Hello,

We supply loading equipment to builders of balancing machines and lathes, who sell it beside their own machines. They keep asking for a floor-mounted balance crane. One operator should pick a shaft or rotor off a pallet and lay it in the machine by hand, without knocking the journals. Please design one for us. We expect to take 120 a year.

It must carry 300 kg at every radius from 0.6 to 2.2 m. The hook should come down to 450 mm above the floor or lower, and rise at least 1.3 m from there, at 5.5 m/min or more. The load hangs in ordinary wire-rope slings, about half a metre below the hook's pivot. The operator should need no more than 50 N to move it sideways, and it must stay where he leaves it. He walks round the crane all day, so it has to turn without end. Expect ten lifts an hour over one shift.

If the power fails, the load must stay up. The crane must refuse anything beyond 130% of its rating.

Space is tight: 4.2 m to the lamps, and nothing may swing more than 1.2 m behind the column. The foundations are already standard: eight M24 anchors on a 470 mm circle. Keep the crane under 700 kg, so that a small fork truck can set it.

Every station has 380 V, 50 Hz three-phase with earth, for drives rated up to 2.2 kW. We can't count on compressed air everywhere. The electrics should follow EN 60204-32. The halls are indoors, with coolant mist and metal dust.

Our customers compare prices, so we aim at EUR 9,000 ex works. We assume you have the usual machinery maker's shop, with machining, sheet metal, welding and painting, and suppliers for castings, forgings, gears, mouldings and heat treatment.

Kind regards

The designer's answer:

**What the load asks**

300 kg is 2.94 kN at the hook. The brief asks for 2.2 m; I take 2.5 m, so that the end stops lie outside the working area. The tilting moment is then 2.94 × 2.5 = 7.4 kNm. On eight anchors at 470 mm the worst one pulls 2 × 7.4 / (8 × 0.235) = 7.9 kN, or 22 MPa in an M24, and even grade 4.6 yields at 240. Strength is not the hard part. The load has to move at 50 N and still stay put, and each milliradian of slope under it pulls with 2.9 N.

**Rope or linkage**

A pillar jib with a chain hoist is the cheap answer. With the hook low, its chain is about 2.3 m long, and a push of 50 N moves the load 50 / 2943 × 2300 = 39 mm before the trolley feels all of it. That is how journals get knocked. A pantograph carries the hook pivot itself, so only the half metre of sling swings, about 8 mm for the same push. I choose the pantograph.

Its boom pivots at A, on a carriage that slides upright. Its rollers at C run on level rails, and the hook pivot F stays in line with A and C. Moving C moves the hook level; pulling A down raises it.

The ratio decides the rest. At 7, C travels 2000 / 7 = 286 mm, and the screw at A sees six times the load. A ratio of 5 with the same arm needs 400 mm of roller travel and a taller tower. A ratio of 9 on the same short links makes the boom 2520 long and puts the elbow at about 4.27 m, above the lamps. With 7, the boom is 1960 and the forearm 2065. The elbow pin reaches 3.70 m with the boom upright, and the fork round it 3.81 m.

**Lifting and holding**

A fixed weight can't balance a load that comes and goes, and hung on the carriage it would be 6 × 300 = 1800 kg. So weights balance the arm only. Four steel discs, 300 × 64 and 35 kg each, sit 540 mm behind A and keep their own rear swing to about 1.03 m with the trim slots fully out.

An air cylinder at A would need a bore of about 210 mm at 5 bar, and air isn't everywhere. A ball screw would leave the load hanging on a brake. A Tr40 × 7 screw has a lead angle of only 3.5 degrees and locks itself, and ten lifts an hour are only about 8% running time. I buy it as a 50 kN screw jack with a 9:1 worm. The balanced arm rests on the screw with at least 1.5 kN, so the pull is 6 × 2.94 − 1.5 = 16.2 kN. In the M24 end, the weakest section, that is 16,200 / 353 = 46 MPa.

At 1400 rpm the screw moves 1400 / 9 × 7 / 60 = 18.1 mm/s, or 6.5 m/min at the hook. With a thread friction of 0.2 the motor must give 11.2 Nm. A 1.5 kW motor has 10.2 Nm and falls short; 2.2 kW has 15. A spring-applied brake backs the thread, and a floating catch nut backs the wheel's thread.

Motor current says little about the load, since friction varies. A force switch between screw and carriage therefore stops UP at 19 kN, which is (19 + 1.5) / 6 = 3.4 kN or about 350 kg. It also stops DOWN when the hook lands on something. A slip hub in the coupling is the last limit, but it can let up to 710 kg onto the 0.8 t hook. The force switch therefore has two gauges, each with its own amplifier and relay, and UP stops when either trips or the two differ by 2 kN. That makes it dearer.

**Moving it by hand**

Motors for reach and slew would break the price, and the operator has his hands on the load anyway. The head turns on two taper roller bearings, 100 × 150 × 32, with centres 243 mm apart: 7.4 / 0.243 = 30 kN each. The column is 190 × 10 tube. It sees 30 MPa in the full section and about 47 MPa beside the hand hole, so stiffness sets its size: its top tilts 1.6 mrad at full reach, already 5 N of pull.

At C the rails carry 7 × 2.94 = 20.6 kN through two 80 mm track rollers. The rails are hardened C45 on ledges that are milled after welding. Two bronze discs on wave springs press on the rails' flanks. They take up the welded head's error and drag with 2 × 1050 × 0.1 / 7 = 30 N at the hook, or 40 N with the loaded rollers, so the load should stay where it is left. A nut adjusts each.

**Arms that taper**

Standard rectangular tube is cheaper than folding, but carries its full weight to the tip, where it costs counterweight. I fold each arm from two S355 halves. The boom is 5 mm thick and 56 wide, tapering from 96 to 68 deep. At the cheeks' ends it bends with 2.94 × 1.42 = 4.2 kNm. Two bars inside its flanges bring the stress there from 137 to 92 MPa. The forearm is 4 mm thick, 100 to 46 deep, and sees about 110 MPa at the end of its fork.

The lower bar is worst off with the hook high and close in: 2.94 × 1346 / (295 × 0.39) = 34 kN of compression. A 45 × 8 tube buckles at 122 kN. All main pivots use the same sealed spherical roller bearing, 35 × 72 × 28. It forgives welded eyes, keeps mist out and needs no grease.

**Making 120 a year**

A cast head would need patterns and still the same milling. I cut plate by laser or plasma, weld it, and machine only what guides or seats something. Pins, spindle and neck are turned; the covers are folded DC01. The two acetal guide sleeves are turned as well, since 240 a year don't pay for a mould. Jack, motor, bearings, hook, force switch and switchgear are bought.

**Current through a head that never stops turning**

A power and a control cable rise through the spindle's 32 mm bore to a slip ring. Contactors run the motor direct on line, which is cheaper than an inverter, with 24 V control, two stop buttons, an isolator and two-stage limit switches. The pendant's cable is clipped along boom and forearm, with loops at the joints.

Close in, 300 kg in the slings could drive the control box's sheet metal into the 380 V parts. A guard of 6 mm S355 stands round the box, bolted to the two saddles that carry it, with rubber blocks at its front corners. At 0.6 m/s the load brings 54 J. One side of the guard alone, hit at its front edge, yields at 3.4 kN and stops that within 25 mm, and 36 are free. The guard is no higher than the box, because the lift screw's steel tube swings past only 105 mm above. Two openings leave the stop button and isolator in reach, and four bolts free the guard when the box has to be opened.

**Putting it together**

Anchor the column, then add spindle, neck and bearings; the locknut stands above the slew cap, so play can be set with the head in place. Next come the head with its rails, the jack from below, the carriage and the boom from above. Lower bar, discs and rollers follow, then forearm and hook. The weights go on after that and are trimmed in their slots; pendant, control box and the box's guard come last. A hatch gives access to the jack's oil plugs and grease nipple.

**Check against the brief**

- 300 kg from 0.6 to 2.2 m: met by calculation, 0.5 to 2.5 m, at 110 of S355's 355 MPa in the arms; load test to follow. The fatigue of their welds must be worked out with the stiffer sections.
- Hook height and lift: met. The hook's seat travels from 373 to 1879 mm, 1506 mm between the working limits.
- Speed: met, 6.5 m/min.
- Journals not knocked: not shown. The motor's one speed lowers them at 109 mm/s; a creep speed, by a two-speed motor or an inverter, must be added.
- Push of 50 N: missed. The arm sags outward, and at rated load it pulls with up to 32 N; against that and the drag the operator needs 40 + 32 = 72 N. Boom and forearm must be made stiffer until that pull stays well under 15 N: the discs can be slackened only to about 25 N, since the empty arm pulls with up to 21 N, and the loaded rollers add 10 N. The sections have to be worked out, and will cost mass and counterweight.
- Stays where left: to be tested. In the top 150 mm, inside 600 mm radius, I expect the rated load to roll its last 50 mm to the buffer. That corner lies outside the range asked. Only friction holds the slewing; how plumb the column must stand has to be worked out.
- Endless turning: met.
- Ten lifts an hour: to be confirmed with the jack's maker.
- Power failure: met by the thread, and by the brake's 20 Nm against 16,200 × 0.007 / (2π × 9) = 2 Nm without any friction; to be tested.
- Overload: met by calculation, about 117%; to be tested.
- Height: met, 3.81 m. Rear swing: met between the working limits, 1.1 m at most, where the elbow leans back with the hook high and close in. If the lift overran to its hard stop with the arm pressed fully into its inner buffers, it would be 1.21 m, over the 1.2 allowed: the inner buffers must move out by 3 mm, which makes it 1.17 m. The rear swing is to be checked again with the stiffer arms and their heavier counterweights.
- Anchors: met in pattern, eight 25 mm holes on 470 mm. They leave 0.5 mm round each M24; the buyer must say whether his anchors stand that true, or the holes must grow.
- Mass: met by estimate as drawn, 540 to 620 kg; to be worked out again with the stiffer arms, and weighed.
- Supply: met, 380 V and 2.2 kW. EN 60204-32: to be tested.
- Mist and dust: sealed pivots, a spiral screw cover and an IP65 junction box; to be tested. The control box isn't tight yet: its lid needs a gasket, and the gaps round its three glands must be sealed.
- EUR 9,000: not costed. Hand reach and slew, direct-on-line switching, bought jack and untooled plate work serve it.

Two weak spots stay open. The pendant hangs low, so for the lowest loads the operator stoops or lifts it to the steering handle; it must be hung within standing reach. Close in, a slung load can touch the column or the box's guard: at 0.6 m the hook's axis passes the guard's blocks by 220 mm, and the buyer must say how far his loads reach.

I don't accept that a shaft's end less than 110 mm thick can still pass the guard's openings and drive the stop button or isolator into the 380 V parts. The openings must be barred against that, with both still in reach of the hand. The model below still lacks these bars, the stiffer arms and the other changes named above, and all hold up its release.

design.py (build123d, millimetres) builds the pieces and their assembly, and ends with product, the parts list, where each made piece names the folder of its shop programs. Its other words: bodies: what moves as one, the first standing still; joins: how the copies of a body hold; joints: a tree, each at 0 in the pose drawn; stops: copies that meet at the end of a range; loops: pins that close a linkage; couples: gears, screws, belts and cables; followers: pushed along until they touch; springs: their two ends; cables: drawn only; order: each copy with the way it comes from, and how far; show: about six seconds of the product at work; stands: false if it is held, hung or bolted down; mounted: what a wall, door or bench holds; carries: the load of its use; yearly: how many are made in a year; spec: the ratings, loads, sizes and flows of such a product; drives: what moves each axis; tools: tool points with their payload; unit: two parts of one bought reducer or screw; harnesses: wires and cables with their ends, holds and runs, cut to length. Part 1 of 4:

FILE: design.py
"""Low balance crane, 300 kg: a counterweighted pantograph on a slewing head, lifted by a motor-driven screw.

A is the boom's pivot on the lift carriage, B the pin of the short links, C the roller shaft, D the boom's tip,
E the lower bar's pin and F the hook's pivot. BDEC is a parallelogram and A, C and F stay in line, so the load
travels level when it is pushed, and rises when the screw pulls A down.
"""
import math
from functools import cache

from build123d import *


UP, DOWN, RIGHT, LEFT, FAR, NEAR = (0, 0, 1), (0, 0, -1), (1, 0, 0), (-1, 0, 0), (0, 1, 0), (0, -1, 0)
STANDING, HANGING = (Align.CENTER, Align.CENTER, Align.MIN), (Align.CENTER, Align.CENTER, Align.MAX)
PITCH = {4: 0.7, 5: 0.8, 6: 1, 8: 1.25, 10: 1.5, 12: 1.75, 16: 2, 24: 3}
TAP_DRILL = {4: 3.3, 5: 4.2, 6: 5, 8: 6.8, 10: 8.5, 12: 10.2, 16: 14, 24: 21}
HEXAGON = {4: 7, 5: 8, 6: 10, 8: 13, 10: 16, 12: 18, 16: 24, 24: 36}
BOLT_HEAD = {6: 4, 8: 5.3, 10: 6.4, 12: 7.5, 16: 10}
NUT_HEIGHT = {5: 4.7, 6: 5.2, 8: 6.8, 12: 10.8, 16: 14.8, 24: 21.5}
CAP_HEAD = {4: 7, 5: 8.5, 6: 10, 8: 13, 10: 16, 12: 18}
BUTTON_HEAD = {4: (7.6, 2.2), 5: (9.5, 2.75), 6: (10.5, 3.3)}
KEY_SIZE = {4: 3, 5: 4, 6: 5, 8: 6, 10: 8, 12: 10}
SPRING_WASHER = {8: (8.2, 14.8, 2), 10: (10.2, 18.1, 2.2), 12: (12.2, 21.1, 2.5), 16: (16.2, 27.4, 3.5)}  # DIN 127, pressed flat
SUNK_HEAD = 13.44  # ISO 10642 M6

# Pantograph
RATIO, AB, BC = 7, 280, 295
AD, DF = RATIO * AB, RATIO * BC
CE = AD - AB
SCREW_X, TRACK_Z = -250, 1745
A_Z, A_LOW, A_HIGH = 1880, 1692, 1963
RADIUS, RADIUS_IN, RADIUS_OUT = 1040, 500, 2500

# Column
BASE_D, BASE_T, BASE_BORE = 530, 25, 60
ANCHORS, ANCHOR_CIRCLE, ANCHOR_HOLE, ANCHOR_H = 8, 470, 25, 60  # for M24 anchors
COLUMN_D, COLUMN_WALL, COLUMN_H = 190, 10, 1100
RIBS, RIB_T, RIB_FOOT, RIB_H = 6, 12, 55, 330
COLUMN_TOP_T, COLUMN_SPIGOT = 25, 10
ROOT_FACE, ROOT_GAP = 1, 2  # of the bevel for the column top's weld
COLUMN_TUBE_L = COLUMN_H - COLUMN_TOP_T - BASE_T
EARTH_Z = 400  # the bolt for the building's earth conductor
INLET_Z = 90  # the gland for the mains lead, between two ribs
HAND_HOLE, HAND_HOLE_Z, DOOR_LAND, DOOR_T = (160, 80), 620, 25, 2  # on the far side, facing the box's glands

# Slewing unit
SLEW_BEARING = (100, 150, 32)  # ISO 355 32020
SLEW_SEAL = (120, 150, 12)  # DIN 3760
SLEW_NUT = (100, 130, 20)  # KMK 20, M100x2
SLEW_BEARING_Z, SLEW_NUT_Z = (1152, 1395), 1490  # the nut stands above the cap, so the play is set with the head in place
SPINDLE_Z, SPINDLE_TOP, SPINDLE_FLANGE_T, SPINDLE_CIRCLE, SPINDLE_SCREWS = 1092, 1520, 20, 148, 8
NECK_Z, NECK_D, NECK_CIRCLE, NIPPLE_Z = 1103, 194, 172, 1370
NECK_SCREWS, NECK_PITCH = 6, 24  # an arc in front and one behind, where a driver passes between the rails
CAP_SPIGOT, CAP_T = 15, 8
RING_D, RING_H, RING_FLANGE, RING_CIRCLE, RING_ARM, RING_POST = 58, 100, (92, 5), 76, 84, 63
SOCKET_Y, SOCKET_H = 15, 10  # two M12 sockets on the slip ring

# Head; its heights count from HEAD_Z
HEAD_Z, FLOOR_T, FLOOR_L = 1445, 25, 200
SIDE_IN, SIDE_T = 105, 15
SIDE_OUT = SIDE_IN + SIDE_T
NOSE_X, NOSE_LOW, NOSE_HIGH, GABLE = 210, 110, 355, (-53, 502)
TOWER_W, TOWER_FOOT, TOWER_TOP, VALLEY = 104, 180, 575, 397
DECK_X, DECK_Y, DECK_H, DECK_T = (-385, -105), (-155, 175), 30, 15
DECK_TOP = HEAD_Z + DECK_H + DECK_T
FRONT_T, FRONT_BEND, NOTCH_W, NOTCH_H = 6, 8, 130, 262
POST_W, POST_H, POST_LEAN = 80, 150, 20
COVER_T, COVER_H, COVER_LOW, COVER_REAR = 2, 12, 255, -210
COVER_SCREWS = [(-170, 385), (-53, 470), (130, 373)]
SPACER = (6.4, 12, COVER_H - COVER_T)
RAIL_L, RAIL_S, RAIL_PLAY = 340, 20, 0.5
RAIL_SCREWS, RAIL_PITCH, RAIL_HOLE, COUNTERBORE = 5, 75, 7, (12, 6.5)  # M6 with 0.5 of float, so the ledges set the rails' height
LEDGE_S, LEDGE_REBATE = 16, (5, 7)
BUFFER_T, BUFFER_H, BUFFER_W, BUFFER_PITCH, BUFFER_STROKE = 20, 100, 18, 80, 12
SWITCH_BODY, SWITCH_PITCH, SWITCH_HOLE, SWITCH_SET = (40, 70, 16), 25, 58, 3  # set either way in slots
PLUNGER, PLUNGER_GUIDE, PLUNGER_TRAVEL = 20, 12, 18
OVERRUN = 12  # the plunger's travel at the hard stop; the working limit opens at 2 and the final limit at 7
HEAD_EARTH, LOCK_WASHER, LUG_H = (-20, 150), (6.4, 11, 0.7), 0.8
JUNCTION_AT, JUNCTION, JUNCTION_T, JUNCTION_LID, JUNCTION_POST = (-65, 145), (120, 160, 50), 3, 10, 16
JUNCTION_INLETS = {"ring": (-10, 30), "lower limit": (-40, 30), "upper limit": (-10, 0), "wear": (-40, 0), "force": (-40, -30), "arm": (-10, -30)}
JUNCTION_FIXINGS = [(-25, -60), (-25, 60)]
STRIP_X, STRIP_PITCH, STRIP_BODY, STRIP_POLES, POLE_PITCH, STRIP_ROWS, ROW_PITCH = 34, 88, (74, 32, 18), 12, 6, 3, 9

# Lift drive; places count from the lift screw
CASE_L, CASE_Y, CASE_Z = 250, (-150, 172), 1200
CASE_TOP = HEAD_Z + DECK_H
CASE_T, CASE_LIP, CASE_SCREW_IN = 2, 26, 16  # a cover only; the jack bears on the deck
HATCH, HATCH_Z, HATCH_LAND = (150, 120), 1355, 20  # for the jack's oil plugs and grease nipple
WORM_Y, WORM_Z, JACK_RATIO = 63, 1360, 9
JACK_L, JACK_Y, JACK_H = 145, (-78, 102), 116  # 50 kN cubic screw jack
JACK_PITCH, JACK_TAP, JACK_NOSE, JACK_TAIL = (115, 125), 24, (60, 32), (90, 60)
WORM_D, WORM_SHAFT, WORM_KEY, WHEEL_W = 30, (20, 120), (6, 6, 36), 28
NUT_D, NUT_L, CATCH_L, WEAR_GAP = 60, 100, 40, 4
BELL_D, BELL_END, BELL_T, COUPLING, COUPLING_AT, COUPLING_SCREWS = 90, 175, 15, (55, 66), 20, (15, 51)
PILLAR_D = 30
SCREW_D, SCREW_PITCH, SCREW_L = 40, 7, 570  # Tr40x7; screw and nuts are drawn without their helix
SPIRAL_D, SPIRAL_TURNS, SPIRAL_LAP, SPIRAL_FREE = (61, 84), 8, 6, 450  # the screw's dust cover
CUP_D, CUP_H, CUP_T = 90, 15, 2.5
FORCE_X, FORCE_W, FORCE_H, FORCE_GAP = (-75, 30), 44, 64, 12  # U-beam force switch
STUD_L, STUD_FREE, JAM_NUT_H = 40, 16, 12  # M24, with ISO 4035 nuts
CROSSHEAD_W, CROSSHEAD_NECK, CROSSHEAD_L = 52, 56, 96
GUARD_D, GUARD_WALL, GUARD_TIP, GUARD_SOCKET = 50, 3, 835, 10
GUARD_END, GUARD_CAP_L, GUARD_CAP_T = 915, 110, 1.5  # the steel ends 105 above the control box; below it is a soft, empty cap
GUARD_FLANGE, GUARD_CIRCLE = (174, 12), 148
MOTOR_FLANGE, MOTOR_SPIGOT, MOTOR_CIRCLE, MOTOR_SHAFT = (200, 12), (130, 3.5), 165, (24, 50)  # IEC 90 B5
MOTOR_KEY = (8, 7, 40)  # DIN 6885
MOTOR_D, MOTOR_L, MOTOR_BOX, MOTOR_BOX_AT = 176, 325, (90, 90, 50), 125

# Pivots
PIVOT_BEARING = (35, 72, 28)  # sealed spherical roller bearing BS2-2207-2RS; C0 85 kN against 19 kN at the worst pose
SUPPORT_WASHER = (35.1, 45, 2.5)  # DIN 988 S
SHIM_PACK = SUPPORT_WASHER  # DIN 988 shims on the welded cheeks at B, D and E, made up until 0.2 to 0.5 of end play is left; one ring
BORE_RING, BORE_GROOVE = (62, 75, 2.5), 2.65  # DIN 472, for a bore of 72
SHAFT_RING, SHAFT_GROOVE, RING_LAND = (33, 41, 1.5), 1.6, 3.4  # DIN 471, for a shaft of 35
PAIR_W = 2 * PIVOT_BEARING[2] + SUPPORT_WASHER[2]
PIN_D, PIN_FIT, END_PLAY = 35, 0.02, 0.2
PIN_HOLE = PIN_D + 0.05  # the pins are sized for their bearings, so the cheeks carry the play
SEAT_FIT = 0.01  # K7 seats for the outer rings
PIVOT_SEAT = PIVOT_BEARING[1] - SEAT_FIT
FLOAT_SEAT = PIVOT_BEARING[1] + 0.04  # F7: the crosshead slides on its outer ring
EYE_D, EYE_W, SHOULDER_D, WASHER_D = 90, 58, 65, 45
CAP_D, PIN_CAP_T, PIN_TAP = 45, 6, 22
REACH_ROLLER, GUIDE_ROLLER = (35, 80, 29), (25, 52, 25)  # NUTR3580 and NATR25
GUIDE_OUT, SIDE_PLAY = SIDE_IN - RAIL_S, 1.5  # the play takes up what welding does to the rails' gauge
GUIDE_ROLLER_OUT = 88
DISC_D, DISC_T, DISC_RECESS, DISC_HUB_D = 96, 7, 2, 42
WAVE_SPRING, WAVE_TURNS, WAVES, WAVE_T, WAVE_FREE, WAVE_H = (58, 74), 5, 6, 0.65, 13, 7
DRAG_THREAD, DRAG_NUT_D, DRAG_NUT_T, DRAG_LOCK = (45, 1.5), 78, 8, (4, 16)

# Boom; lengths count from A
BOOM_W, BOOM_T, BOOM_BEND, BOOM_START, BOOM_DEPTH = 56, 5, 8, 320, (96, 68)
BACKING_W, BACKING_T, BACKING_END, BACKING_TAPER = 26, 10, 1350, 100  # inside both flanges
CHEEK_T, CHEEK_DEPTH, CHEEK_END = 12, 104, 540
CHEEK_NOSE, CHEEK_FLARE = EYE_D, 8  # no larger than the crosshead at A, so the lower bar's eye clears it with the buffers pressed home
CHEEK_OUT = BOOM_W / 2 + CHEEK_T
BLOCK_AT, BLOCK, BLOCK_PITCH = 510, (40, 70), 38
TAIL_IN, TAIL_T, TAIL_BEND, TAIL_DEPTH, TAIL_ENDS = 150, 15, 25, (85, 65), (-600, 532)
JOGGLE_AT, JOGGLE, JOGGLE_ANGLE = -110, 50, 28
TAIL_OUT, TAIL_HOLE = TAIL_IN + TAIL_T, GUIDE_ROLLER[0] + 0.05
WEIGHT_D, WEIGHT_T, WEIGHT_AT, WEIGHT_TRIM, WEIGHT_HOLE = 300, 64, -540, 35, 17.5
LINK_IN, LINK_T, LINK_FACED, LINK_D, LINK_WAIST = 43, 30, 13, 94, 64
LINK_SEAT = CHEEK_OUT + SHIM_PACK[2] + SUPPORT_WASHER[2]
LINK_BEARING_OUT = LINK_SEAT + PIVOT_BEARING[2]
BAR_D, BAR_WALL = 45, 8  # buckles at 122 kN; the rated load asks 34 at the worst pose, and the slip hub lets 82 through

# Forearm; lengths count from D
FOREARM_W, FOREARM_T, FOREARM_BEND, FOREARM_DEPTH = 64, 4, 6, (100, 46)
FOREARM_ENDS = (530, DF - 40)
FORK_T, FORK_DEPTH, FORK_ENDS, WEB_T = 6, 108, (-102, 632), 4
LUG_T, LUG_D, LUG_TANG = 12, 44, (160, 26)
TIP_COLLAR_T, TIP_COLLAR_ENDS = 3, (DF - 115, DF - 46)
HOOK_PIN_D, HOOK_BUSH, HOOK_CAP_D, HOOK_CAP_T = 20, (20, 26, 30), 30, 4
CARRIER_W, CARRIER_T, CARRIER_DROP, CARRIER_FLOOR, CARRIER_WINDOW = 50, 30, 60, 10, (38, 30)
HOOK_BEARING = (12, 26, 9)  # 51101
HOOK_DROP, HOOK_BOW, HOOK_WIRE = 109, 25, 20
ROPE_D, SLING_SPREAD, LOAD_DROP, LOAD_TURN, JOURNAL_D = 10, 170, 480, 10, 40
HANDLE_AT, HANDLE_D, HANDLE_L, HANDLE_LEAN = DF - 190, 25, 240, 25  # behind the forearm
PENDANT, BUTTON_PITCH = (62, 50, 150), 42
PENDANT_TOP = 710

# Control box; depths count from the column's axis
BOX_W, BOX_Z, BOX_BACK, BOX_FRONT, BOX_T, BOX_LIP, LID_H = 240, (445, 810), 105, 300, 1.5, 26, 16
LID_SCREW_X, LID_SCREW_IN = (-90, 90), 15
SADDLE_W, SADDLE_T, SADDLE_Z, SADDLE_X = 320, 20, (525, 645), (-95, 95)  # their ends carry the box's guard
SADDLE_REAR = 45
BOX_GUARD_FRONT, BOX_GUARD_T, BOX_GUARD_BEND, BOX_GUARD_BOLT = 331, 6, 8, 75  # as high as the box, and clear of the stop button's mushroom
ISOLATOR_WINDOW, STOP_WINDOW = 90, 110
PAD_X, PAD_DEPTH, PAD_H = 140, 306, (-120, 0, 120)  # rubber blocks on both sides of the guard's front corners
GLAND_Z = {"supply": 464, "motor": 494, "control": 780}
PANEL_W, PANEL_Z, PANEL_T = 216, (512, 760), 4
PANEL_FACE = BOX_BACK + BOX_T + SPACER[2] + PANEL_T
ROW_Z, HAT_RAIL = (578, 715), (100, 35, 7.5)  # EN 60715 top-hat rail
HAT_RAIL_AT, HAT_PITCH = [(-52, ROW_Z[0]), (52, ROW_Z[0]), (-52, ROW_Z[1])], 76
CONTACTOR, CONTACTOR_X = (45, 74, 80), (-76, -28, 28)
RELAY, RELAY_X, FUSES, FUSES_X = (45, 74, 80), 76, (54, 76, 66), -75
TERMINALS, TERMINALS_X, PHASE_RELAY, PHASE_RELAY_X = (26, 50, 40), -15.5, (17.5, 76, 66), -38.5
TRANSFORMER, TRANSFORMER_X, TRANSFORMER_PITCH = (66, 72, 84), 56, 82
ISOLATOR_AT, ISOLATOR, BOX_EARTH = (-240, 500), (50, 50, 56), (58, 482)
BOND_EARTH, LID_EARTH = (88, 490), (70, 520)
STOP_AT, STOP_BLOCK = (ISOLATOR_AT[0], 670), (26, 30, 40)  # the mushroom lies 145 under the path of the guard's cap
CONTROL_D, POWER_D = 6.5, 8
CLIP_H, CLIP_REACH, STAND_H = 7, 10, 26


# Helpers

def polar(r, angle):
    return r * math.cos(math.radians(angle)), r * math.sin(math.radians(angle))


def circle_of(d, count, start=0):
    return [polar(d / 2, start + k * 360 / count) for k in range(count)]


def roller_x(radius):
    return SCREW_X + (radius - SCREW_X) / RATIO


def arm_angles(a_z, radius):
    """The slopes of boom and forearm."""
    dx, dz = roller_x(radius) - SCREW_X, TRACK_Z - a_z
    ac = math.hypot(dx, dz)
    boom = math.atan2(dz, dx) + math.acos((AB**2 + ac**2 - BC**2) / (2 * AB * ac))
    return math.degrees(boom), math.degrees(math.atan2(dz - AB * math.sin(boom), dx - AB * math.cos(boom)))


def side(x, z, out=0, turn=0):
    """A frame in the arm's plane; its z points to the near side."""
    return Plane.XZ.location * Pos(x, z, out) * Rot(0, 0, turn)


def facing(at, way, x_dir=None):
    return Plane(origin=at, x_dir=x_dir, z_dir=way).location


def both(frame, out):
    """The near and the far place of a pair, each facing outward."""
    return [frame * Rot(flip, 0, 0) * Pos(0, 0, out) for flip in (0, 180)]


def spot(frame, x=0, y=0, z=0):
    return list((frame * Pos(x, y, z)).position)


def heading(frame, way):
    return list(Vector(spot(frame, *way)) - frame.position)


def drilled(at, along, d, depth, **more):
    return {"at": at, "along": along, "d": d, "depth": depth, **more}


def through(at, along, d, wall, **more):
    return drilled(at, along, d, wall + math.ceil(0.3 * d + 1), **more)


def tapped(at, along, size, depth, pitch=None):
    fine = {"pitch": pitch} if pitch else {}
    d = size - pitch if pitch else TAP_DRILL[size]
    return drilled(at, along, d, math.ceil(depth + 2 * (pitch or PITCH[size]) + 0.3 * d), tap=size, tap_depth=depth, **fine)


def cutters(holes):
    """What drill, tap, reamer and countersink take out."""
    solids = []
    for h in holes:
        r = h.get("ream", h["d"]) / 2
        mouth = [(r, 0)]
        if "tap" in h:
            mouth = [(h["tap"] / 2, 0), (h["tap"] / 2, h["tap_depth"]), (r, h["tap_depth"])]
        elif "countersink" in h:
            mouth = [(h["countersink"] / 2, 0), (r, h["countersink"] / 2 - r)]
        with BuildPart() as tool:
            with BuildSketch(Plane.XZ):
                Polygon((0, 0), *mouth, (r, h["depth"] - 0.6 * r), (0, h["depth"]), align=None)
            revolve(axis=Axis.Z)
        solids.append(facing(h["at"], h["along"]) * tool.part.solid())
    return solids


def over(frame, holes, lift=0):
    """The places of the screws that stand in these holes."""
    return [frame * facing(h["at"], -Vector(h["along"])) * Pos(0, 0, lift) for h in holes]


def contour(steps, edge=1, inside=False):
    """(radius, z) along steps of (diameter, z of its end); open corners are chamfered."""
    out, points, start = -1 if inside else 1, [], 0
    for k, (d, end) in enumerate(steps):
        lead = min(edge, out * (d - steps[k - 1][0]) / 4) if k else edge
        trail = min(edge, out * (d - steps[k + 1][0]) / 4) if k + 1 < len(steps) else edge
        points += [(d / 2 - out * lead, start), (d / 2, start + lead)] if lead > 0.1 else [(d / 2, start)]
        points += [(d / 2, end - trail), (d / 2 - out * trail, end)] if trail > 0.1 else [(d / 2, end)]
        start = end
    return [p for k, p in enumerate(points) if not k or p != points[k - 1]]


def profile(outer, bore=None, edge=1):
    return contour(outer, edge), contour(bore, edge, True) if bore else [(0, 0), (0, outer[-1][-1])]


def grooved(points, d, width, *starts):
    """A plain chamfered contour with square grooves that go to diameter d."""
    r = points[1][0]
    return points[:2] + [p for z in starts for p in ((r, z), (d / 2, z), (d / 2, z + width), (r, z + width))] + points[2:]


def half_section(outer, bore):
    with BuildSketch(Plane.XZ) as s:
        Polygon(*outer, *bore[::-1], align=None)
    return s.sketch


def turned(section, holes=()):
    with BuildPart() as p:
        revolve(half_section(*section), Axis.Z)
        if holes:
            add(cutters(holes), mode=Mode.SUBTRACT)
    return p.part


def plate(outline, t, holes=()):
    with BuildPart() as p:
        extrude(outline, t, dir=UP)
        if holes:
            add(cutters(holes), mode=Mode.SUBTRACT)
    return p.part


def disc(d, bore=0):
    with BuildSketch() as s:
        Circle(d / 2)
        if bore:
            Circle(bore / 2, mode=Mode.SUBTRACT)
    return s.sketch


def ring(bore, d, h):
    return plate(disc(d, bore), h)


def corners(xs, ys):
    return [(xs[0], ys[0]), (xs[1], ys[0]), (xs[1], ys[1]), (xs[0], ys[1])]


def panel(outline, *openings):
    """A polygon with round openings, each (d, places)."""
    with BuildSketch() as s:
        Polygon(*outline, align=None)
        for d, places in openings:
            with Locations(*places):
                Circle(d / 2, mode=Mode.SUBTRACT)
    return s.sketch


def fold_lines(outline, edges, relief=0):
    """The edges of an anticlockwise outline at which bends begin, drawn back from the corners."""
    ends = [(Vector(outline[k]), Vector(outline[(k + 1) % len(outline)])) for k in edges]
    return [(a + (b - a).normalized() * relief, b - (b - a).normalized() * relief) for a, b in ends]


def folded(web, lines, t, r, height, holes=()):
    """A flat web with square flanges bent up along these lines."""
    with BuildPart() as p:
        extrude(web, t, dir=UP)
        for a, b in lines:
            with BuildSketch(Plane(origin=b, x_dir=(b - a).cross(Vector(UP)), z_dir=a - b)):
                with BuildLine():
                    CenterArc((0, r + t), r + t, -90, 90)
                    Polyline((r + t, r + t), (r + t, height), (r, height), (r, r + t))
                    CenterArc((0, r + t), r, -90, 90)
                    Line((0, t), (0, 0))
                make_face()
            extrude(amount=(b - a).length, dir=(a - b).normalized())
        if holes:
            add(cutters(holes), mode=Mode.SUBTRACT)
    return p.part


# Frames of the links

BOOM_ANGLE, FOREARM_ANGLE = arm_angles(A_Z, RADIUS)
C_X, C_IN, C_OUT = roller_x(RADIUS), roller_x(RADIUS_IN), roller_x(RADIUS_OUT)
AT_A = side(SCREW_X, A_Z, 0, BOOM_ANGLE)
AT_B = AT_A * Pos(AB, 0) * Rot(0, 0, FOREARM_ANGLE - BOOM_ANGLE)
AT_C = side(C_X, TRACK_Z, 0, BOOM_ANGLE)
AT_D = AT_A * Pos(AD, 0) * Rot(0, 0, FOREARM_ANGLE - BOOM_ANGLE)
AT_E = AT_D * Pos(BC, 0)
AT_F = AT_D * Pos(DF, 0)
HOOK_Z = AT_F.position.Z
CARRIAGE, CARRIER = side(SCREW_X, A_Z), side(RADIUS, HOOK_Z)
LOAD = Pos(RADIUS, 0, HOOK_Z) * Rot(0, 0, LOAD_TURN)
FLIP = Rot(180, 0, 0)


# Column

ANCHOR_AT = circle_of(ANCHOR_CIRCLE, ANCHORS, 180 / ANCHORS)
BASE_HOLES = [through((x, y, BASE_T), DOWN, ANCHOR_HOLE, BASE_T) for x, y in ANCHOR_AT]


def make_base_flange():
    return plate(disc(BASE_D, BASE_BORE), BASE_T, BASE_HOLES)


def base_rib_outline():
    return panel([(0, 12), (12, 0), (RIB_FOOT, 0), (RIB_FOOT, 15), (8, RIB_H), (0, RIB_H)])


def make_base_rib():
    return plate(base_rib_outline(), RIB_T)


GLAND_HOLES = [tapped((0, -COLUMN_D / 2, z - BASE_T), FAR, 16, COLUMN_WALL + 4, 1.5) for z in GLAND_Z.values()]
EARTH_HOLES = [tapped((0, COLUMN_D / 2, EARTH_Z - BASE_T), NEAR, 8, COLUMN_WALL + 3)]
INLET_HOLES = [tapped((0, COLUMN_D / 2, INLET_Z - BASE_T), NEAR, 16, COLUMN_WALL + 4, 1.5)]
DOOR_SCREWS = [way * (HAND_HOLE[0] + DOOR_LAND) / 2 for way in (-1, 1)]
DOOR_HOLES = [tapped((0, COLUMN_D / 2, HAND_HOLE_Z + z - BASE_T), NEAR, 5, COLUMN_WALL + 2) for z in DOOR_SCREWS]


def hand_hole_outline():
    with BuildSketch() as s:
        RectangleRounded(*HAND_HOLE, 30)
    return s.sketch


def make_column_tube():
    with BuildPart() as p:
        extrude(disc(COLUMN_D, COLUMN_D - 2 * COLUMN_WALL), COLUMN_TUBE_L)
        with BuildSketch(Plane(origin=(0, 0, HAND_HOLE_Z - BASE_T), x_dir=UP, z_dir=FAR)):
            add(hand_hole_outline())
        extrude(amount=COLUMN_D, mode=Mode.SUBTRACT)
        add(cutters(GLAND_HOLES + EARTH_HOLES + INLET_HOLES + DOOR_HOLES), mode=Mode.SUBTRACT)
    return p.part


DOOR_H, DOOR_ARC = [size + 2 * DOOR_LAND for size in HAND_HOLE]
DOOR_ANGLE = math.degrees(DOOR_ARC / (COLUMN_D / 2))


def make_column_door():
    """Covers the hand hole; the column's axis is z."""
    with BuildPart() as p:
        with BuildSketch(Plane.XZ.rotated((0, 0, 90 - DOOR_ANGLE / 2))):
            with Locations(((COLUMN_D + DOOR_T) / 2, 0)):
                Rectangle(DOOR_T, DOOR_H)
        revolve(axis=Axis.Z, revolution_arc=DOOR_ANGLE)
        with Locations(*[facing((0, COLUMN_D / 2, z), FAR) for z in DOOR_SCREWS]):
            Cylinder(2.75, 4 * DOOR_T, mode=Mode.SUBTRACT)
    return p.part


COLUMN_TOP_H, SPINDLE_SPIGOT = COLUMN_SPIGOT + COLUMN_TOP_T, 120  # h6
COLUMN_SEAT = SPINDLE_SPIGOT + 0.2  # room for the shrinkage of welding
BEVEL = COLUMN_WALL - ROOT_FACE
BEVEL_TOP, ROOT_R, SPIGOT_R = COLUMN_SPIGOT + ROOT_GAP + BEVEL, COLUMN_D / 2 - BEVEL, COLUMN_D / 2 - COLUMN_WALL - 0.35
COLUMN_TOP = ([(SPIGOT_R - 1, 0), (SPIGOT_R, 1), (SPIGOT_R, COLUMN_SPIGOT), (ROOT_R, COLUMN_SPIGOT), (ROOT_R, COLUMN_SPIGOT + ROOT_GAP),
               (COLUMN_D / 2, BEVEL_TOP), *contour([(COLUMN_D, COLUMN_TOP_H)])[2:]],
              contour([(112, COLUMN_TOP_H - 10), (COLUMN_SEAT, COLUMN_TOP_H)], inside=True))
SPINDLE_AT = circle_of(SPINDLE_CIRCLE, SPINDLE_SCREWS)
COLUMN_TOP_HOLES = [tapped((x, y, COLUMN_TOP_H), DOWN, 12, 24) for x, y in SPINDLE_AT]


def make_column_top():
    """A single-bevel butt, welded through the tube's whole wall against the spigot: 30 MPa at rated load and full reach.
    The groove is drawn without the weld that fills it flush"""
    return turned(COLUMN_TOP, COLUMN_TOP_HOLES)


SADDLE_HOLES = [tapped((x, -BOX_BACK, SADDLE_T / 2), FAR, 6, 15) for x in SADDLE_X]
SADDLE_END_HOLES = [tapped((way * SADDLE_W / 2, -BOX_GUARD_BOLT, SADDLE_T / 2), (-way, 0, 0), 10, 16) for way in (-1, 1)]


def saddle_outline():
    with BuildSketch() as s:
        Polygon(*corners((-SADDLE_W / 2, SADDLE_W / 2), (-BOX_BACK, -SADDLE_REAR)), align=None)
        Circle(COLUMN_D / 2, mode=Mode.SUBTRACT)
    return s.sketch


def make_saddle():
    return plate(saddle_outline(), SADDLE_T, SADDLE_HOLES + SADDLE_END_HOLES)


# Slewing unit

SPINDLE_L, SPINDLE_FOOT = SPINDLE_TOP - SPINDLE_Z, COLUMN_H - SPINDLE_Z
SPINDLE_SEAT = [z - SPINDLE_Z for z in SLEW_BEARING_Z]
SLEW_SPACER_Z = SLEW_BEARING_Z[1] + SLEW_BEARING[2]
SPINDLE_THREAD = (SLEW_NUT_Z - SPINDLE_Z - 4, SLEW_NUT_Z - SPINDLE_Z + 24)
SPINDLE = profile([(SPINDLE_SPIGOT - 0.02, SPINDLE_FOOT), (172, SPINDLE_FOOT + SPINDLE_FLANGE_T), (SLEW_SEAL[0], SPINDLE_SEAT[0]),
                   (SLEW_BEARING[0] - PIN_FIT, SPINDLE_THREAD[1]), (95, SPINDLE_L)], [(32, SPINDLE_L)], 1.5)
SPINDLE_HOLES = [through((x, y, SPINDLE_FOOT), UP, 13.5, SPINDLE_FLANGE_T) for x, y in SPINDLE_AT]
RING_HOLES = [tapped((x, y, SPINDLE_L), DOWN, 5, 14) for x, y in circle_of(RING_CIRCLE, 3, 60)]


def make_spindle():
    return turned(SPINDLE, SPINDLE_HOLES + RING_HOLES)


NECK_H = HEAD_Z - NECK_Z
NECK = profile([(NECK_D, NECK_H)], [(176, 35), (SLEW_BEARING[1] - SEAT_FIT, SLEW_BEARING_Z[0] + SLEW_BEARING[2] - NECK_Z),
                                    (140, SLEW_BEARING_Z[1] - NECK_Z), (SLEW_BEARING[1] - SEAT_FIT, NECK_H)])
NECK_AT = [polar(NECK_CIRCLE / 2, turn + NECK_PITCH * (k - (NECK_SCREWS - 1) / 2)) for turn in (0, 180) for k in range(NECK_SCREWS)]
NECK_HOLES = [tapped((x, y, NECK_H), DOWN, 10, 21) for x, y in NECK_AT]
NIPPLE_HOLES = [drilled((0, NECK_D / 2, NIPPLE_Z - NECK_Z), NEAR, 5, 30, tap=6, tap_depth=10)]


def make_neck():
    return turned(NECK, NECK_HOLES + NIPPLE_HOLES)


SLEW_CAP_H = CAP_SPIGOT + FLOOR_T + CAP_T
SLEW_CAP = profile([(SLEW_BEARING[1] - 0.12, SLEW_CAP_H - CAP_T), (190, SLEW_CAP_H)], [(138, SLEW_CAP_H - 12), (SLEW_NUT[1] + 2, SLEW_CAP_H)])
SLEW_CAP_HOLES = [through((x, y, SLEW_CAP_H), DOWN, 11, CAP_T) for x, y in NECK_AT]
RING_ARM_HOLES = [tapped((RING_ARM, 0, SLEW_CAP_H), DOWN, 6, CAP_T + 2)]


def make_slew_cap():
    """Centres the head on the neck and keeps the grease in."""
    return turned(SLEW_CAP, SLEW_CAP_HOLES + RING_ARM_HOLES)


SLEW_SPACER_H = SLEW_NUT_Z - SLEW_SPACER_Z
SLEW_SPACER = profile([(120, SLEW_SPACER_H / 2), (SLEW_NUT[1], SLEW_SPACER_H)], [(SLEW_BEARING[0] + 0.1, SLEW_SPACER_H)])


def make_slew_spacer():
    """Reaches from the locknut down through the cap to the upper bearing's cone."""
    return turned(SLEW_SPACER)


# Head

FLOOR_BORE = SLEW_BEARING[1] + 0.3  # room for the shrinkage of welding
FLOOR_HOLES = [through((x, y, FLOOR_T), DOWN, 11, FLOOR_T) for x, y in NECK_AT]


def head_floor_outline(stock=0):
    x, y = FLOOR_L / 2 + stock, SIDE_IN + stock
    return panel(corners((-x, x), (-y, y)), (FLOOR_BORE - 2 * stock, [(0, 0)]))


def make_head_floor():
    return plate(head_floor_outline(), FLOOR_T, FLOOR_HOLES)


TRACK_H, SLOT_H = TRACK_Z - HEAD_Z, (A_LOW + A_HIGH) / 2 - HEAD_Z
TOWER_X = (SCREW_X - TOWER_W / 2, SCREW_X + TOWER_W / 2)
TRACK_GAUGE, SLOT_GAUGE = (REACH_ROLLER[1] + RAIL_S) / 2, (GUIDE_ROLLER[1] + RAIL_PLAY + RAIL_S) / 2
RAIL_AT = [(0, TRACK_H - TRACK_GAUGE, 0), (0, TRACK_H + TRACK_GAUGE + RAIL_PLAY, 180),
           (SCREW_X - SLOT_GAUGE, SLOT_H, -90), (SCREW_X + SLOT_GAUGE, SLOT_H, 90)]
BUFFER_X = (C_IN - (REACH_ROLLER[1] + BUFFER_T) / 2, C_OUT + (REACH_ROLLER[1] + BUFFER_T) / 2)
BUFFER_AT = [(x, TRACK_H + way * BUFFER_PITCH / 2) for x in BUFFER_X for way in (-1, 1)]
SWITCH_STANDOFF = GUIDE_ROLLER[1] / 2 - OVERRUN + PLUNGER
SWITCH_H = (A_LOW - HEAD_Z - SWITCH_STANDOFF, A_HIGH - HEAD_Z + SWITCH_STANDOFF)
TOWER_CLIP_H, WALL_CLIP_AT = (215, 400, 555), [(-185, 155), (-185, 115)]
RAIL_STEPS = [RAIL_PITCH * (k - (RAIL_SCREWS - 1) / 2) for k in range(RAIL_SCREWS)]
RAIL_FIXINGS = [(x + polar(s, turn)[0], h + polar(s, turn)[1]) for x, h, turn in RAIL_AT for s in RAIL_STEPS]


def head_side_outline():
    with BuildSketch() as s:
        deck = DECK_H + DECK_T
        Polygon((DECK_X[1], 0), (FLOOR_L / 2, 0), (NOSE_X, NOSE_LOW), (NOSE_X, NOSE_HIGH), GABLE, (TOWER_X[1], VALLEY),
                (TOWER_X[1], TOWER_TOP), (TOWER_X[0], TOWER_TOP), (TOWER_X[0], TOWER_FOOT), (-338, deck + 20),
                (DECK_X[0] + 10, deck + 8), (DECK_X[0] + 10, deck), (DECK_X[1], deck), align=None)
        fillet(s.vertices().filter_by_position(Axis.Y, TOWER_FOOT, TOWER_TOP), 10)
        with Locations((0, TRACK_H)):
            SlotOverall(C_OUT - C_IN + REACH_ROLLER[1] + 2 * BUFFER_STROKE, REACH_ROLLER[1] + 3, mode=Mode.SUBTRACT)
        with Locations((SCREW_X, SLOT_H)):  # its ends are the lift's hard stops
            SlotOverall(A_HIGH - A_LOW + GUIDE_ROLLER[1], GUIDE_ROLLER[1] + 3, rotation=90, mode=Mode.SUBTRACT)
    return s.sketch


def side_holes(face, way):
    """For the rails, the buffers and the cover, drilled from the outer face."""
    return ([through((x, h, face), way, RAIL_HOLE, SIDE_T) for x, h in RAIL_FIXINGS],
            [through((x, h, face), way, 6.6, SIDE_T, countersink=SUNK_HEAD) for x, h in BUFFER_AT],
            [tapped((x, h, face), way, 6, SIDE_T + 2) for x, h in COVER_SCREWS])


def under_junction(places, face):
    return [(JUNCTION_AT[0] + x, JUNCTION_AT[1] + h, face) for x, h in places]


NEAR_HOLES, FAR_HOLES = side_holes(SIDE_T, DOWN), side_holes(0, UP)
SWITCH_HOLES = [through((SCREW_X + way * SWITCH_PITCH / 2, SWITCH_H[0] - SWITCH_HOLE, 0), UP, TAP_DRILL[4], SIDE_T, tap=4, tap_depth=11)
                for way in (-1, 1)]
STRIP_FIXINGS = [(STRIP_X, way * STRIP_PITCH / 2) for way in (-1, 1)]
JUNCTION_HOLES, STRIP_HOLES = [[through(at, UP, TAP_DRILL[4], SIDE_T, tap=4, tap_depth=11) for at in under_junction(places, 0)]
                               for places in (JUNCTION_FIXINGS, STRIP_FIXINGS)]
JUNCTION_GLAND_HOLES = [tapped(at, DOWN, 16, SIDE_T + 3, 1.5) for at in under_junction(JUNCTION_INLETS.values(), SIDE_T)]
WALL_CLIP_HOLES = [through((x, h, 0), UP, TAP_DRILL[5], SIDE_T, tap=5, tap_depth=11) for x, h in WALL_CLIP_AT]
TOWER_HOLES = [tapped((TOWER_X[0], h, SIDE_T / 2), RIGHT, 5, 11) for h in TOWER_CLIP_H]
HEAD_EARTH_HOLES = [through((*HEAD_EARTH, SIDE_T), DOWN, 6.6, SIDE_T, countersink=SUNK_HEAD)]
NEAR_FITTINGS, FAR_FITTINGS = SWITCH_HOLES + WALL_CLIP_HOLES + TOWER_HOLES + HEAD_EARTH_HOLES, JUNCTION_HOLES + STRIP_HOLES + JUNCTION_GLAND_HOLES


def head_side(holes, rail_holes):
    with BuildPart() as p:
        add(plate(head_side_outline(), SIDE_T, holes))
        with Locations(*over(Pos(), rail_holes)):
            Cylinder(COUNTERBORE[0] / 2, COUNTERBORE[1], align=HANGING, mode=Mode.SUBTRACT)
    return p.part


def make_near_side():
    return head_side(sum(NEAR_HOLES, NEAR_FITTINGS), NEAR_HOLES[0])


def make_far_side():
    return head_side(sum(FAR_HOLES, FAR_FITTINGS), FAR_HOLES[0])


JACK_SCREWS = corners(*[(-pitch / 2, pitch / 2) for pitch in JACK_PITCH])
CASE_SCREWS = corners((CASE_SCREW_IN - CASE_L / 2, CASE_L / 2 - CASE_SCREW_IN), (CASE_Y[0] + CASE_SCREW_IN, CASE_Y[1] - CASE_SCREW_IN))
DECK_HOLES = [through((SCREW_X + x, y, DECK_T), DOWN, 13.5, DECK_T) for x, y in JACK_SCREWS]
DECK_CASE_HOLES = [through((SCREW_X + x, y, DECK_T), DOWN, 5.8, DECK_T) for x, y in CASE_SCREWS]
DECK_CLIP_AT = [(-368, -93, 0), (-182, -93, 0), (-368, -51, 180), (-160, -51, 180), (-368, 52, 0), (-135, 52, 0)]  # arm, force switch, motor
DECK_CLIP_HOLES = [tapped((x, y, DECK_T), DOWN, 5, DECK_T + 2) for x, y, _ in DECK_CLIP_AT]
DECK_GLAND_HOLES = [tapped((-162, -20, DECK_T), DOWN, 16, DECK_T + 3, 1.5)]


def deck_outline():
    return panel(corners(DECK_X, DECK_Y), (CUP_D + 10, [(SCREW_X, 0)]))


def make_deck():
    return plate(deck_outline(), DECK_T, DECK_HOLES + DECK_CASE_HOLES + DECK_CLIP_HOLES + DECK_GLAND_HOLES)


FRONT_ANGLE = 45
FRONT_SETBACK = (FRONT_BEND + FRONT_T) * math.tan(math.radians(FRONT_ANGLE / 2))
FRONT_H, FRONT_SLOPE = NOSE_HIGH - NOSE_LOW - 6, math.hypot(NOSE_X - FLOOR_L / 2, NOSE_LOW) - FRONT_T


def front_plate_outline(start):
    with BuildSketch() as s:
        Polygon(*corners((start, FRONT_H), (-SIDE_IN, SIDE_IN)), align=None)
        with Locations((FRONT_H, 0)):
            RectangleRounded(2 * (FRONT_H + NOSE_LOW - NOTCH_H), NOTCH_W, 6, mode=Mode.SUBTRACT)
    return s.sketch


def bent_strip(points, t, r):
    """The side view of a strip that lies on these points; the first and last are square ends."""
    with BuildSketch(Plane.XZ) as s:
        ways = [(Vector(b) - Vector(a)).normalized() for a, b in zip(points, points[1:])]
        ups = [Vector(-w.Y, w.X) for w in ways]
        top = [Vector(p) + (m + n) * (t / (1 + m.dot(n))) for p, m, n in zip(points, ups[:1] + ups, ups + ups[-1:])]
        Polygon(*points, *[(p.X, p.Y) for p in top[::-1]], align=None)
        for k in range(1, len(points) - 1):
            rises = ways[k - 1].cross(ways[k]).Z > 0
            fillet(s.vertices().sort_by_distance(Vector(points[k]))[0], r + t if rises else r)
            fillet(s.vertices().sort_by_distance(top[k])[0], r if rises else r + t)
    return s.sketch


def make_front_plate():
    with BuildPart() as p:
        extrude(bent_strip([polar(FRONT_SLOPE, 180 - FRONT_ANGLE), (0, 0), (FRONT_H, 0)], FRONT_T, FRONT_BEND), SIDE_IN, both=True)
        extrude(front_plate_outline(-FRONT_SLOPE), FRONT_SLOPE, both=True, mode=Mode.INTERSECT)
    return p.part


POST_HOLES = [through((way * SWITCH_PITCH / 2, SWITCH_H[1] + SWITCH_HOLE - TOWER_TOP, 0), UP, TAP_DRILL[4], SIDE_T, tap=4, tap_depth=11)
              for way in (-1, 1)]


def post_outline():
    return panel([(-POST_W / 2, 0), (POST_W / 2, 0), (POST_W / 2 - POST_LEAN, POST_H), (-POST_W / 2 - POST_LEAN, POST_H)])


def make_post():
    """Carries the upper limit switch."""
    return plate(post_outline(), SIDE_T, POST_HOLES)


RAIL_HOLES = [tapped((x, 0, RAIL_S), DOWN, 6, RAIL_S + 2) for x in RAIL_STEPS]


def make_rail():
    """The roller runs on the +y face, which is hardened and ground."""
    with BuildPart() as p:
        Box(RAIL_L, RAIL_S, RAIL_S, align=STANDING)
        add(cutters(RAIL_HOLES), mode=Mode.SUBTRACT)
    return p.part


def make_ledge():
    """Backs a reach rail over its whole length, so that its screws carry no shear. It has 4 mm fillets all round, the upper one
    in the rebate, and its +y face is milled after welding."""
    with BuildPart() as p:
        Box(RAIL_L, LEDGE_S, LEDGE_S, align=STANDING)
        with Locations((0, LEDGE_S / 2, LEDGE_S)):
            Box(RAIL_L, *LEDGE_REBATE, align=(Align.CENTER, Align.MAX, Align.MAX), mode=Mode.SUBTRACT)
    return p.part


def cover_sheet(hand):
    """hand is 1 for the far cover and -1 for its mirror image."""
    edge = 2 * COVER_T
    outline = [(COVER_REAR + edge, COVER_LOW + edge), (NOSE_X - edge - 1, COVER_LOW + edge), (NOSE_X - edge - 1, NOSE_HIGH - edge),
               (GABLE[0], GABLE[1] - edge - 3), (COVER_REAR + edge, VALLEY - edge - 8)]
    outline = [(hand * x, h) for x, h in outline][::hand]
    web = panel(outline, (6.6, [(hand * x, h) for x, h in COVER_SCREWS]))
    return web, fold_lines(outline, range(len(outline)), COVER_T), COVER_T, COVER_T, COVER_H


def make_near_cover():
    return folded(*cover_sheet(-1))


def make_far_cover():
    return folded(*cover_sheet(1))


# Lift drive

CASE_W, CASE_H, CASE_MID = CASE_Y[1] - CASE_Y[0], CASE_TOP - CASE_Z, sum(CASE_Y) / 2
GUARD_AT = circle_of(GUARD_CIRCLE, 3)
HATCH_AT = [(x * (HATCH[0] + HATCH_LAND) / 2, y * (HATCH[1] + HATCH_LAND) / 2) for x in (-1, 1) for y in (-1, 1)]
HATCH_HOLES = [through((x, CASE_Y[1], HATCH_Z - CASE_Z + y), NEAR, 6.4, CASE_T) for x, y in HATCH_AT]
CASE_LIP_HOLES = [through((way * (CASE_W / 2 - CASE_SCREW_IN), CASE_H, CASE_SCREW_IN), NEAR, 6.4, CASE_T) for way in (-1, 1)]


def case_sheet():
    """The bottom, with the near and the far wall bent up."""
    outline = corners((-CASE_L / 2, CASE_L / 2), (CASE_Y[0] + 2 * CASE_T, CASE_Y[1] - 2 * CASE_T))
    return panel(outline, (GUARD_D + 10, [(0, 0)]), (9, GUARD_AT)), fold_lines(outline, (0, 2)), CASE_T, CASE_T, CASE_H


def hatch_opening():
    with BuildSketch() as s:
        RectangleRounded(*HATCH, 15)
    return s.sketch


def make_case_body():
    with BuildPart() as p:
        add(folded(*case_sheet(), HATCH_HOLES))
        with BuildSketch(Plane(origin=(0, CASE_Y[1], HATCH_Z - CASE_Z), x_dir=RIGHT, z_dir=NEAR)):
            add(hatch_opening())
        extrude(amount=CASE_T, mode=Mode.SUBTRACT)
    return p.part


def case_end_sheet(slotted):
    """An end wall with the lip that hangs it under the deck; the rear one's slot passes the jack's motor flange."""
    half, corner = CASE_W / 2 - CASE_T, 2 * CASE_T
    top, slot, r = CASE_H - corner, WORM_Y - CASE_MID, BELL_D / 2 + 3
    with BuildSketch() as s:
        Polygon((corner - half, CASE_T), (half - corner, CASE_T), (half, CASE_T + corner), (half, top), (-half, top), (-half, CASE_T + corner), align=None)
        if slotted:
            with Locations((slot, top)):
                SlotCenterToCenter(2 * (CASE_Z + top - WORM_Z), 2 * r, rotation=90, mode=Mode.SUBTRACT)
    lips = [(half, slot + r), (slot - r, -half)] if slotted else [(half, -half)]
    return s.sketch, [(Vector(a, top), Vector(b, top)) for a, b in lips], CASE_T, CASE_T, CASE_LIP


def make_case_front():
    return folded(*case_end_sheet(False), CASE_LIP_HOLES)


def make_case_rear():
    return folded(*case_end_sheet(True), CASE_LIP_HOLES)


def hatch_outline():
    with BuildSketch() as s:
        RectangleRounded(*[size + 2 * HATCH_LAND for size in HATCH], 8)
        with Locations(*HATCH_AT):
            Circle(2.75, mode=Mode.SUBTRACT)
    return s.sketch


def make_hatch():
    return plate(hatch_outline(), CASE_T)


JACK_TOP = WORM_Z + JACK_H / 2
PILLAR = contour([(PILLAR_D, CASE_TOP - JACK_TOP)], 0.5), contour([(13.5, CASE_TOP - JACK_TOP)], 0, True)


def make_jack_pillar():
    """The screw's pull presses the jack up against these; its dust cover closes up between them."""
    return turned(PILLAR)


GUARD_TOP = WORM_Z - JACK_H / 2 - JACK_TAIL[1] + GUARD_SOCKET


def guard_flange_outline():
    with BuildSketch() as s:
        add(disc(GUARD_FLANGE[0], GUARD_D + 0.4))
        with Locations(*GUARD_AT):
            Circle(5, mode=Mode.SUBTRACT)
    return s.sketch


def make_guard_flange():
    return plate(guard_flange_outline(), GUARD_FLANGE[1])


def make_guard_tube():
    return ring(GUARD_D - 2 * GUARD_WALL, GUARD_D, GUARD_TOP - GUARD_END)


STUD_HOLES = [tapped((0, -CROSSHEAD_L, 0), FAR, 24, STUD_L - STUD_FREE + 8)]


def crosshead_outline():
    with BuildSketch() as s:
        Circle(EYE_D / 2)
        Rectangle(CROSSHEAD_NECK, CROSSHEAD_L, align=(Align.CENTER, Align.MAX))
        fillet(s.vertices().filter_by_position(Axis.Y, -EYE_D / 2, -1), 20)
    return s.sketch

def make_crosshead():
    """Floats on its one bearing by the side play, so that the rails and not the screw guide the boom."""
    with BuildPart() as p:
        extrude(crosshead_outline(), CROSSHEAD_W / 2, both=True)
        Hole(FLOAT_SEAT / 2)
        mouths = p.edges().filter_by(GeomType.CIRCLE).filter_by(lambda e: abs(e.radius - FLOAT_SEAT / 2) < 0.01).sort_by(Axis.Z)
        chamfer([mouths[0], mouths[-1]], 0.5)
        add(cutters(STUD_HOLES), mode=Mode.SUBTRACT)
    return p.part


# Pivots

EYE_GROOVE = (EYE_W - BORE_GROOVE) / 2


def eye_section(stock=0):
    """One bore for both bearings, with the groove for a retaining ring between them."""
    return contour([(EYE_D, EYE_W)], 0.5), grooved(contour([(PIVOT_SEAT - 2 * stock, EYE_W)], 0.5 + stock, True), BORE_RING[1], BORE_GROOVE, EYE_GROOVE)


# Shafts A and C end short, so that their caps clamp what is threaded on them
SHAFT_C_OUT = GUIDE_OUT + REACH_ROLLER[2]
SHAFT_A_L, SHAFT_C_L = 2 * TAIL_OUT - 2, 2 * SHAFT_C_OUT - 2
PIN_B_L, ELBOW_PIN_L = 2 * (LINK_BEARING_OUT + SHAFT_GROOVE + RING_LAND), FOREARM_W + 2 * FORK_T
HOOK_PIN_L = FOREARM_W - 2 * FOREARM_T
SHAFT_A = profile([(GUIDE_ROLLER[0] - PIN_FIT, SHAFT_A_L / 2 - GUIDE_ROLLER_OUT), (PIN_D - PIN_FIT, SHAFT_A_L / 2 + GUIDE_ROLLER_OUT),
                   (GUIDE_ROLLER[0] - PIN_FIT, SHAFT_A_L)])


def pin_section(length, d=PIN_D):
    return profile([(d - PIN_FIT, length)])


def end_holes(length, size=10, depth=PIN_TAP):
    return [tapped((0, 0, length), DOWN, size, depth), tapped((0, 0, 0), UP, size, depth)]


def sleeve_section(outer, shaft=PIN_D):
    return profile(outer, [(shaft + 0.2, outer[-1][-1])], 0.5)


HOOK_PIN_HOLES = end_holes(HOOK_PIN_L, 8, 16)
PIN_B_GROOVES = (RING_LAND, PIN_B_L - RING_LAND - SHAFT_GROOVE)
BEARING_SPACER = sleeve_section([(WASHER_D, LINK_IN - PAIR_W / 2)])
COLLAR_L, HUB_L = GUIDE_OUT - SIDE_PLAY - CHEEK_OUT, GUIDE_OUT - LINK_IN - LINK_FACED
DISC_L, SPRING_SEAT = DISC_T + WAVE_H - SIDE_PLAY, HUB_L - DISC_T - WAVE_H
GUIDE_SLEEVE = sleeve_section([(WASHER_D, COLLAR_L - 6), (70, COLLAR_L), (40, GUIDE_ROLLER_OUT - CHEEK_OUT - END_PLAY)])
DISC_HUB = sleeve_section([(DRAG_THREAD[0], SPRING_SEAT), (DISC_HUB_D - 0.1, HUB_L)])
DRAG_NUT = profile([(DRAG_NUT_D, DRAG_NUT_T)], edge=0.5)[0], contour([(DRAG_THREAD[0], DRAG_NUT_T)], 0, True)
DRAG_RADIALS = [((*polar(DRAG_NUT_D / 2, turn), DRAG_NUT_T / 2), (*polar(-1, turn), 0)) for turn in range(0, 360, 45)]
DRAG_LOCK_HOLES = [tapped(*radial, DRAG_LOCK[0], 19) for radial in DRAG_RADIALS[::2]]
DRAG_SPANNER_HOLES = [drilled(*radial, 5, 8) for radial in DRAG_RADIALS[1::2]]
GUIDE_DISC = profile([(WAVE_SPRING[0] - 1, DISC_L - DISC_T), (DISC_D, DISC_L)], [(DISC_HUB_D, DISC_L - DISC_RECESS), (REACH_ROLLER[1] + 2, DISC_L)], 0.5)
TAIL_BUSH_L = TAIL_IN - GUIDE_ROLLER_OUT - GUIDE_ROLLER[2]
TAIL_BUSH = sleeve_section([(38, TAIL_BUSH_L)], GUIDE_ROLLER[0])


def make_pivot_eye():
    return turned(eye_section())


def make_shaft_a():
    return turned(SHAFT_A, end_holes(SHAFT_A_L))


def make_pin_b():
    outer, axis = pin_section(PIN_B_L)
    return turned((grooved(outer, SHAFT_RING[0], SHAFT_GROOVE, *PIN_B_GROOVES), axis))


def make_shaft_c():
    return turned(pin_section(SHAFT_C_L), end_holes(SHAFT_C_L))


def make_elbow_pin():
    return turned(pin_section(ELBOW_PIN_L), end_holes(ELBOW_PIN_L))


def make_hook_pin():
    return turned(pin_section(HOOK_PIN_L, HOOK_PIN_D), HOOK_PIN_HOLES)


def make_pin_cap():
    return ring(11, CAP_D, PIN_CAP_T)


def make_hook_pin_cap():
    return ring(9, HOOK_CAP_D, HOOK_CAP_T)


def make_bearing_spacer():
    return turned(BEARING_SPACER)


def make_guide_sleeve():
    """Its collar bears on the upright rails when the load is pushed sideways."""
    return turned(GUIDE_SLEEVE)


def make_disc_hub():
    return turned(DISC_HUB)


def make_drag_nut():
    """Run back against the link, it leaves the spring free, and the pack is 28 high in its gap of 29. It is screwed out with a pin spanner
    once shaft C is clamped, until the empty hook needs 30 N, and locked through the hole that faces forward."""
    return turned(DRAG_NUT, DRAG_LOCK_HOLES + DRAG_SPANNER_HOLES)


def make_guide_disc():
    """Its spring presses the rim on the reach rails' oiled flanks. The pair centres the arm, and drags with 2 x 1050 N x 0.1 / 7 = 30 N
    at the hook, or 40 N with the loaded rollers. The arm pulls against that with 21 N at most when empty, and 32 N at rated load."""
    return turned(GUIDE_DISC)


def make_tail_bush():
    return turned(TAIL_BUSH)


# Boom

def taper(ends, depths, edge):
    (a, b), (m, n) = ends, [d / 2 - edge for d in depths]
    return [(a, -m), (b, -n), (b, n), (a, m)]


TIP_WEB = BOOM_DEPTH[1] / 2 - BOOM_BEND - BOOM_T
WEB_TIP, BOOM_TIP = [AD - math.sqrt((EYE_D / 2) ** 2 - y**2) for y in (TIP_WEB, TIP_WEB + BOOM_BEND)]


def boom_sheet():
    outline = taper((BOOM_START, BOOM_TIP), BOOM_DEPTH, BOOM_BEND + BOOM_T)
    return panel(outline), fold_lines(outline, (0, 2)), BOOM_T, BOOM_BEND, BOOM_W / 2


def boom_half(holes=()):
    """Web, bends and flanges all run on to the eye, so the weld goes all round the box; the flanges' square ends leave it a V."""
    with BuildPart() as p:
        add(folded(*boom_sheet(), holes))
        with Locations((AD, 0)):
            Cylinder(EYE_D / 2, BOOM_T, align=STANDING, mode=Mode.SUBTRACT)
        for way in (-1, 1):
            for angle in range(0, 121, 20):
                with BuildSketch(Plane(origin=(0, way * TIP_WEB, BOOM_BEND + BOOM_T), x_dir=RIGHT, z_dir=FAR).rotated((way * angle, 0, 0))):
                    with Locations((WEB_TIP + (BOOM_TIP - WEB_TIP) * angle / 90, BOOM_BEND + BOOM_T / 2)):
                        Rectangle(EYE_D / 2, 2 * BOOM_T, align=(Align.MIN, Align.CENTER))
            loft(ruled=True, mode=Mode.SUBTRACT)
    return p.part


BOOM_STANDS = (760, 1220, 1670)
BOOM_HOLES = [through((x, 0, 0), UP, 5.5, BOOM_T) for x in BOOM_STANDS]


def make_near_boom_half():
    return boom_half()


def make_far_boom_half():
    return boom_half(BOOM_HOLES)


BACKING_L = BACKING_END - BOOM_START
BOOM_SLOPE = math.degrees(math.atan2((BOOM_DEPTH[0] - BOOM_DEPTH[1]) / 2, BOOM_TIP - BOOM_START))


def backing_bar_outline():
    half = [(0, BACKING_W / 2), (BACKING_L - BACKING_TAPER, BACKING_W / 2), (BACKING_L, BACKING_T / 2)]
    return panel([(x, -y) for x, y in half] + half[::-1])


def make_backing_bar():
    """Backs the boom's seam, and lowers the stress at the cheeks' ends from 137 to 92 MPa at rated load."""
    return plate(backing_bar_outline(), BACKING_T)


CHEEK_PINS, FORK_PINS = [(0, 0), (AB, 0)], [(0, 0), (BC, 0)]
CHEEK_HOLES = [tapped((x, CHEEK_DEPTH / 2, CHEEK_T / 2), NEAR, 5, 11) for x in (70, 450)]


def boom_cheek_outline(stock=0):
    start, rise = polar(CHEEK_NOSE / 2, 90 + CHEEK_FLARE)
    full = start + (CHEEK_DEPTH / 2 - rise) / math.tan(math.radians(CHEEK_FLARE))
    half = [(start, rise), (full, CHEEK_DEPTH / 2), (CHEEK_END, CHEEK_DEPTH / 2)]
    with BuildSketch() as s:
        Circle(CHEEK_NOSE / 2)
        Polygon(*[(x, -y) for x, y in half], *half[::-1], align=None)
        fillet(s.vertices().group_by(Axis.X)[-1], 10)
        with Locations(*CHEEK_PINS):
            Circle(PIN_HOLE / 2 - stock, mode=Mode.SUBTRACT)
    return s.sketch


def make_boom_cheek():
    return plate(boom_cheek_outline(), CHEEK_T, CHEEK_HOLES)


BLOCK_L = TAIL_IN - CHEEK_OUT
BLOCK_HOLES = [tapped((0, way * BLOCK_PITCH / 2, BLOCK_L), DOWN, 12, 24) for way in (-1, 1)]


def make_tail_block():
    with BuildPart() as p:
        Box(*BLOCK, BLOCK_L, align=STANDING)
        add(cutters(BLOCK_HOLES), mode=Mode.SUBTRACT)
    return p.part


JOGGLE_END = JOGGLE_AT - JOGGLE / math.tan(math.radians(JOGGLE_ANGLE))
TAIL_HOLES = [through((BLOCK_AT, way * BLOCK_PITCH / 2, TAIL_T), DOWN, 13.5, TAIL_T) for way in (-1, 1)]
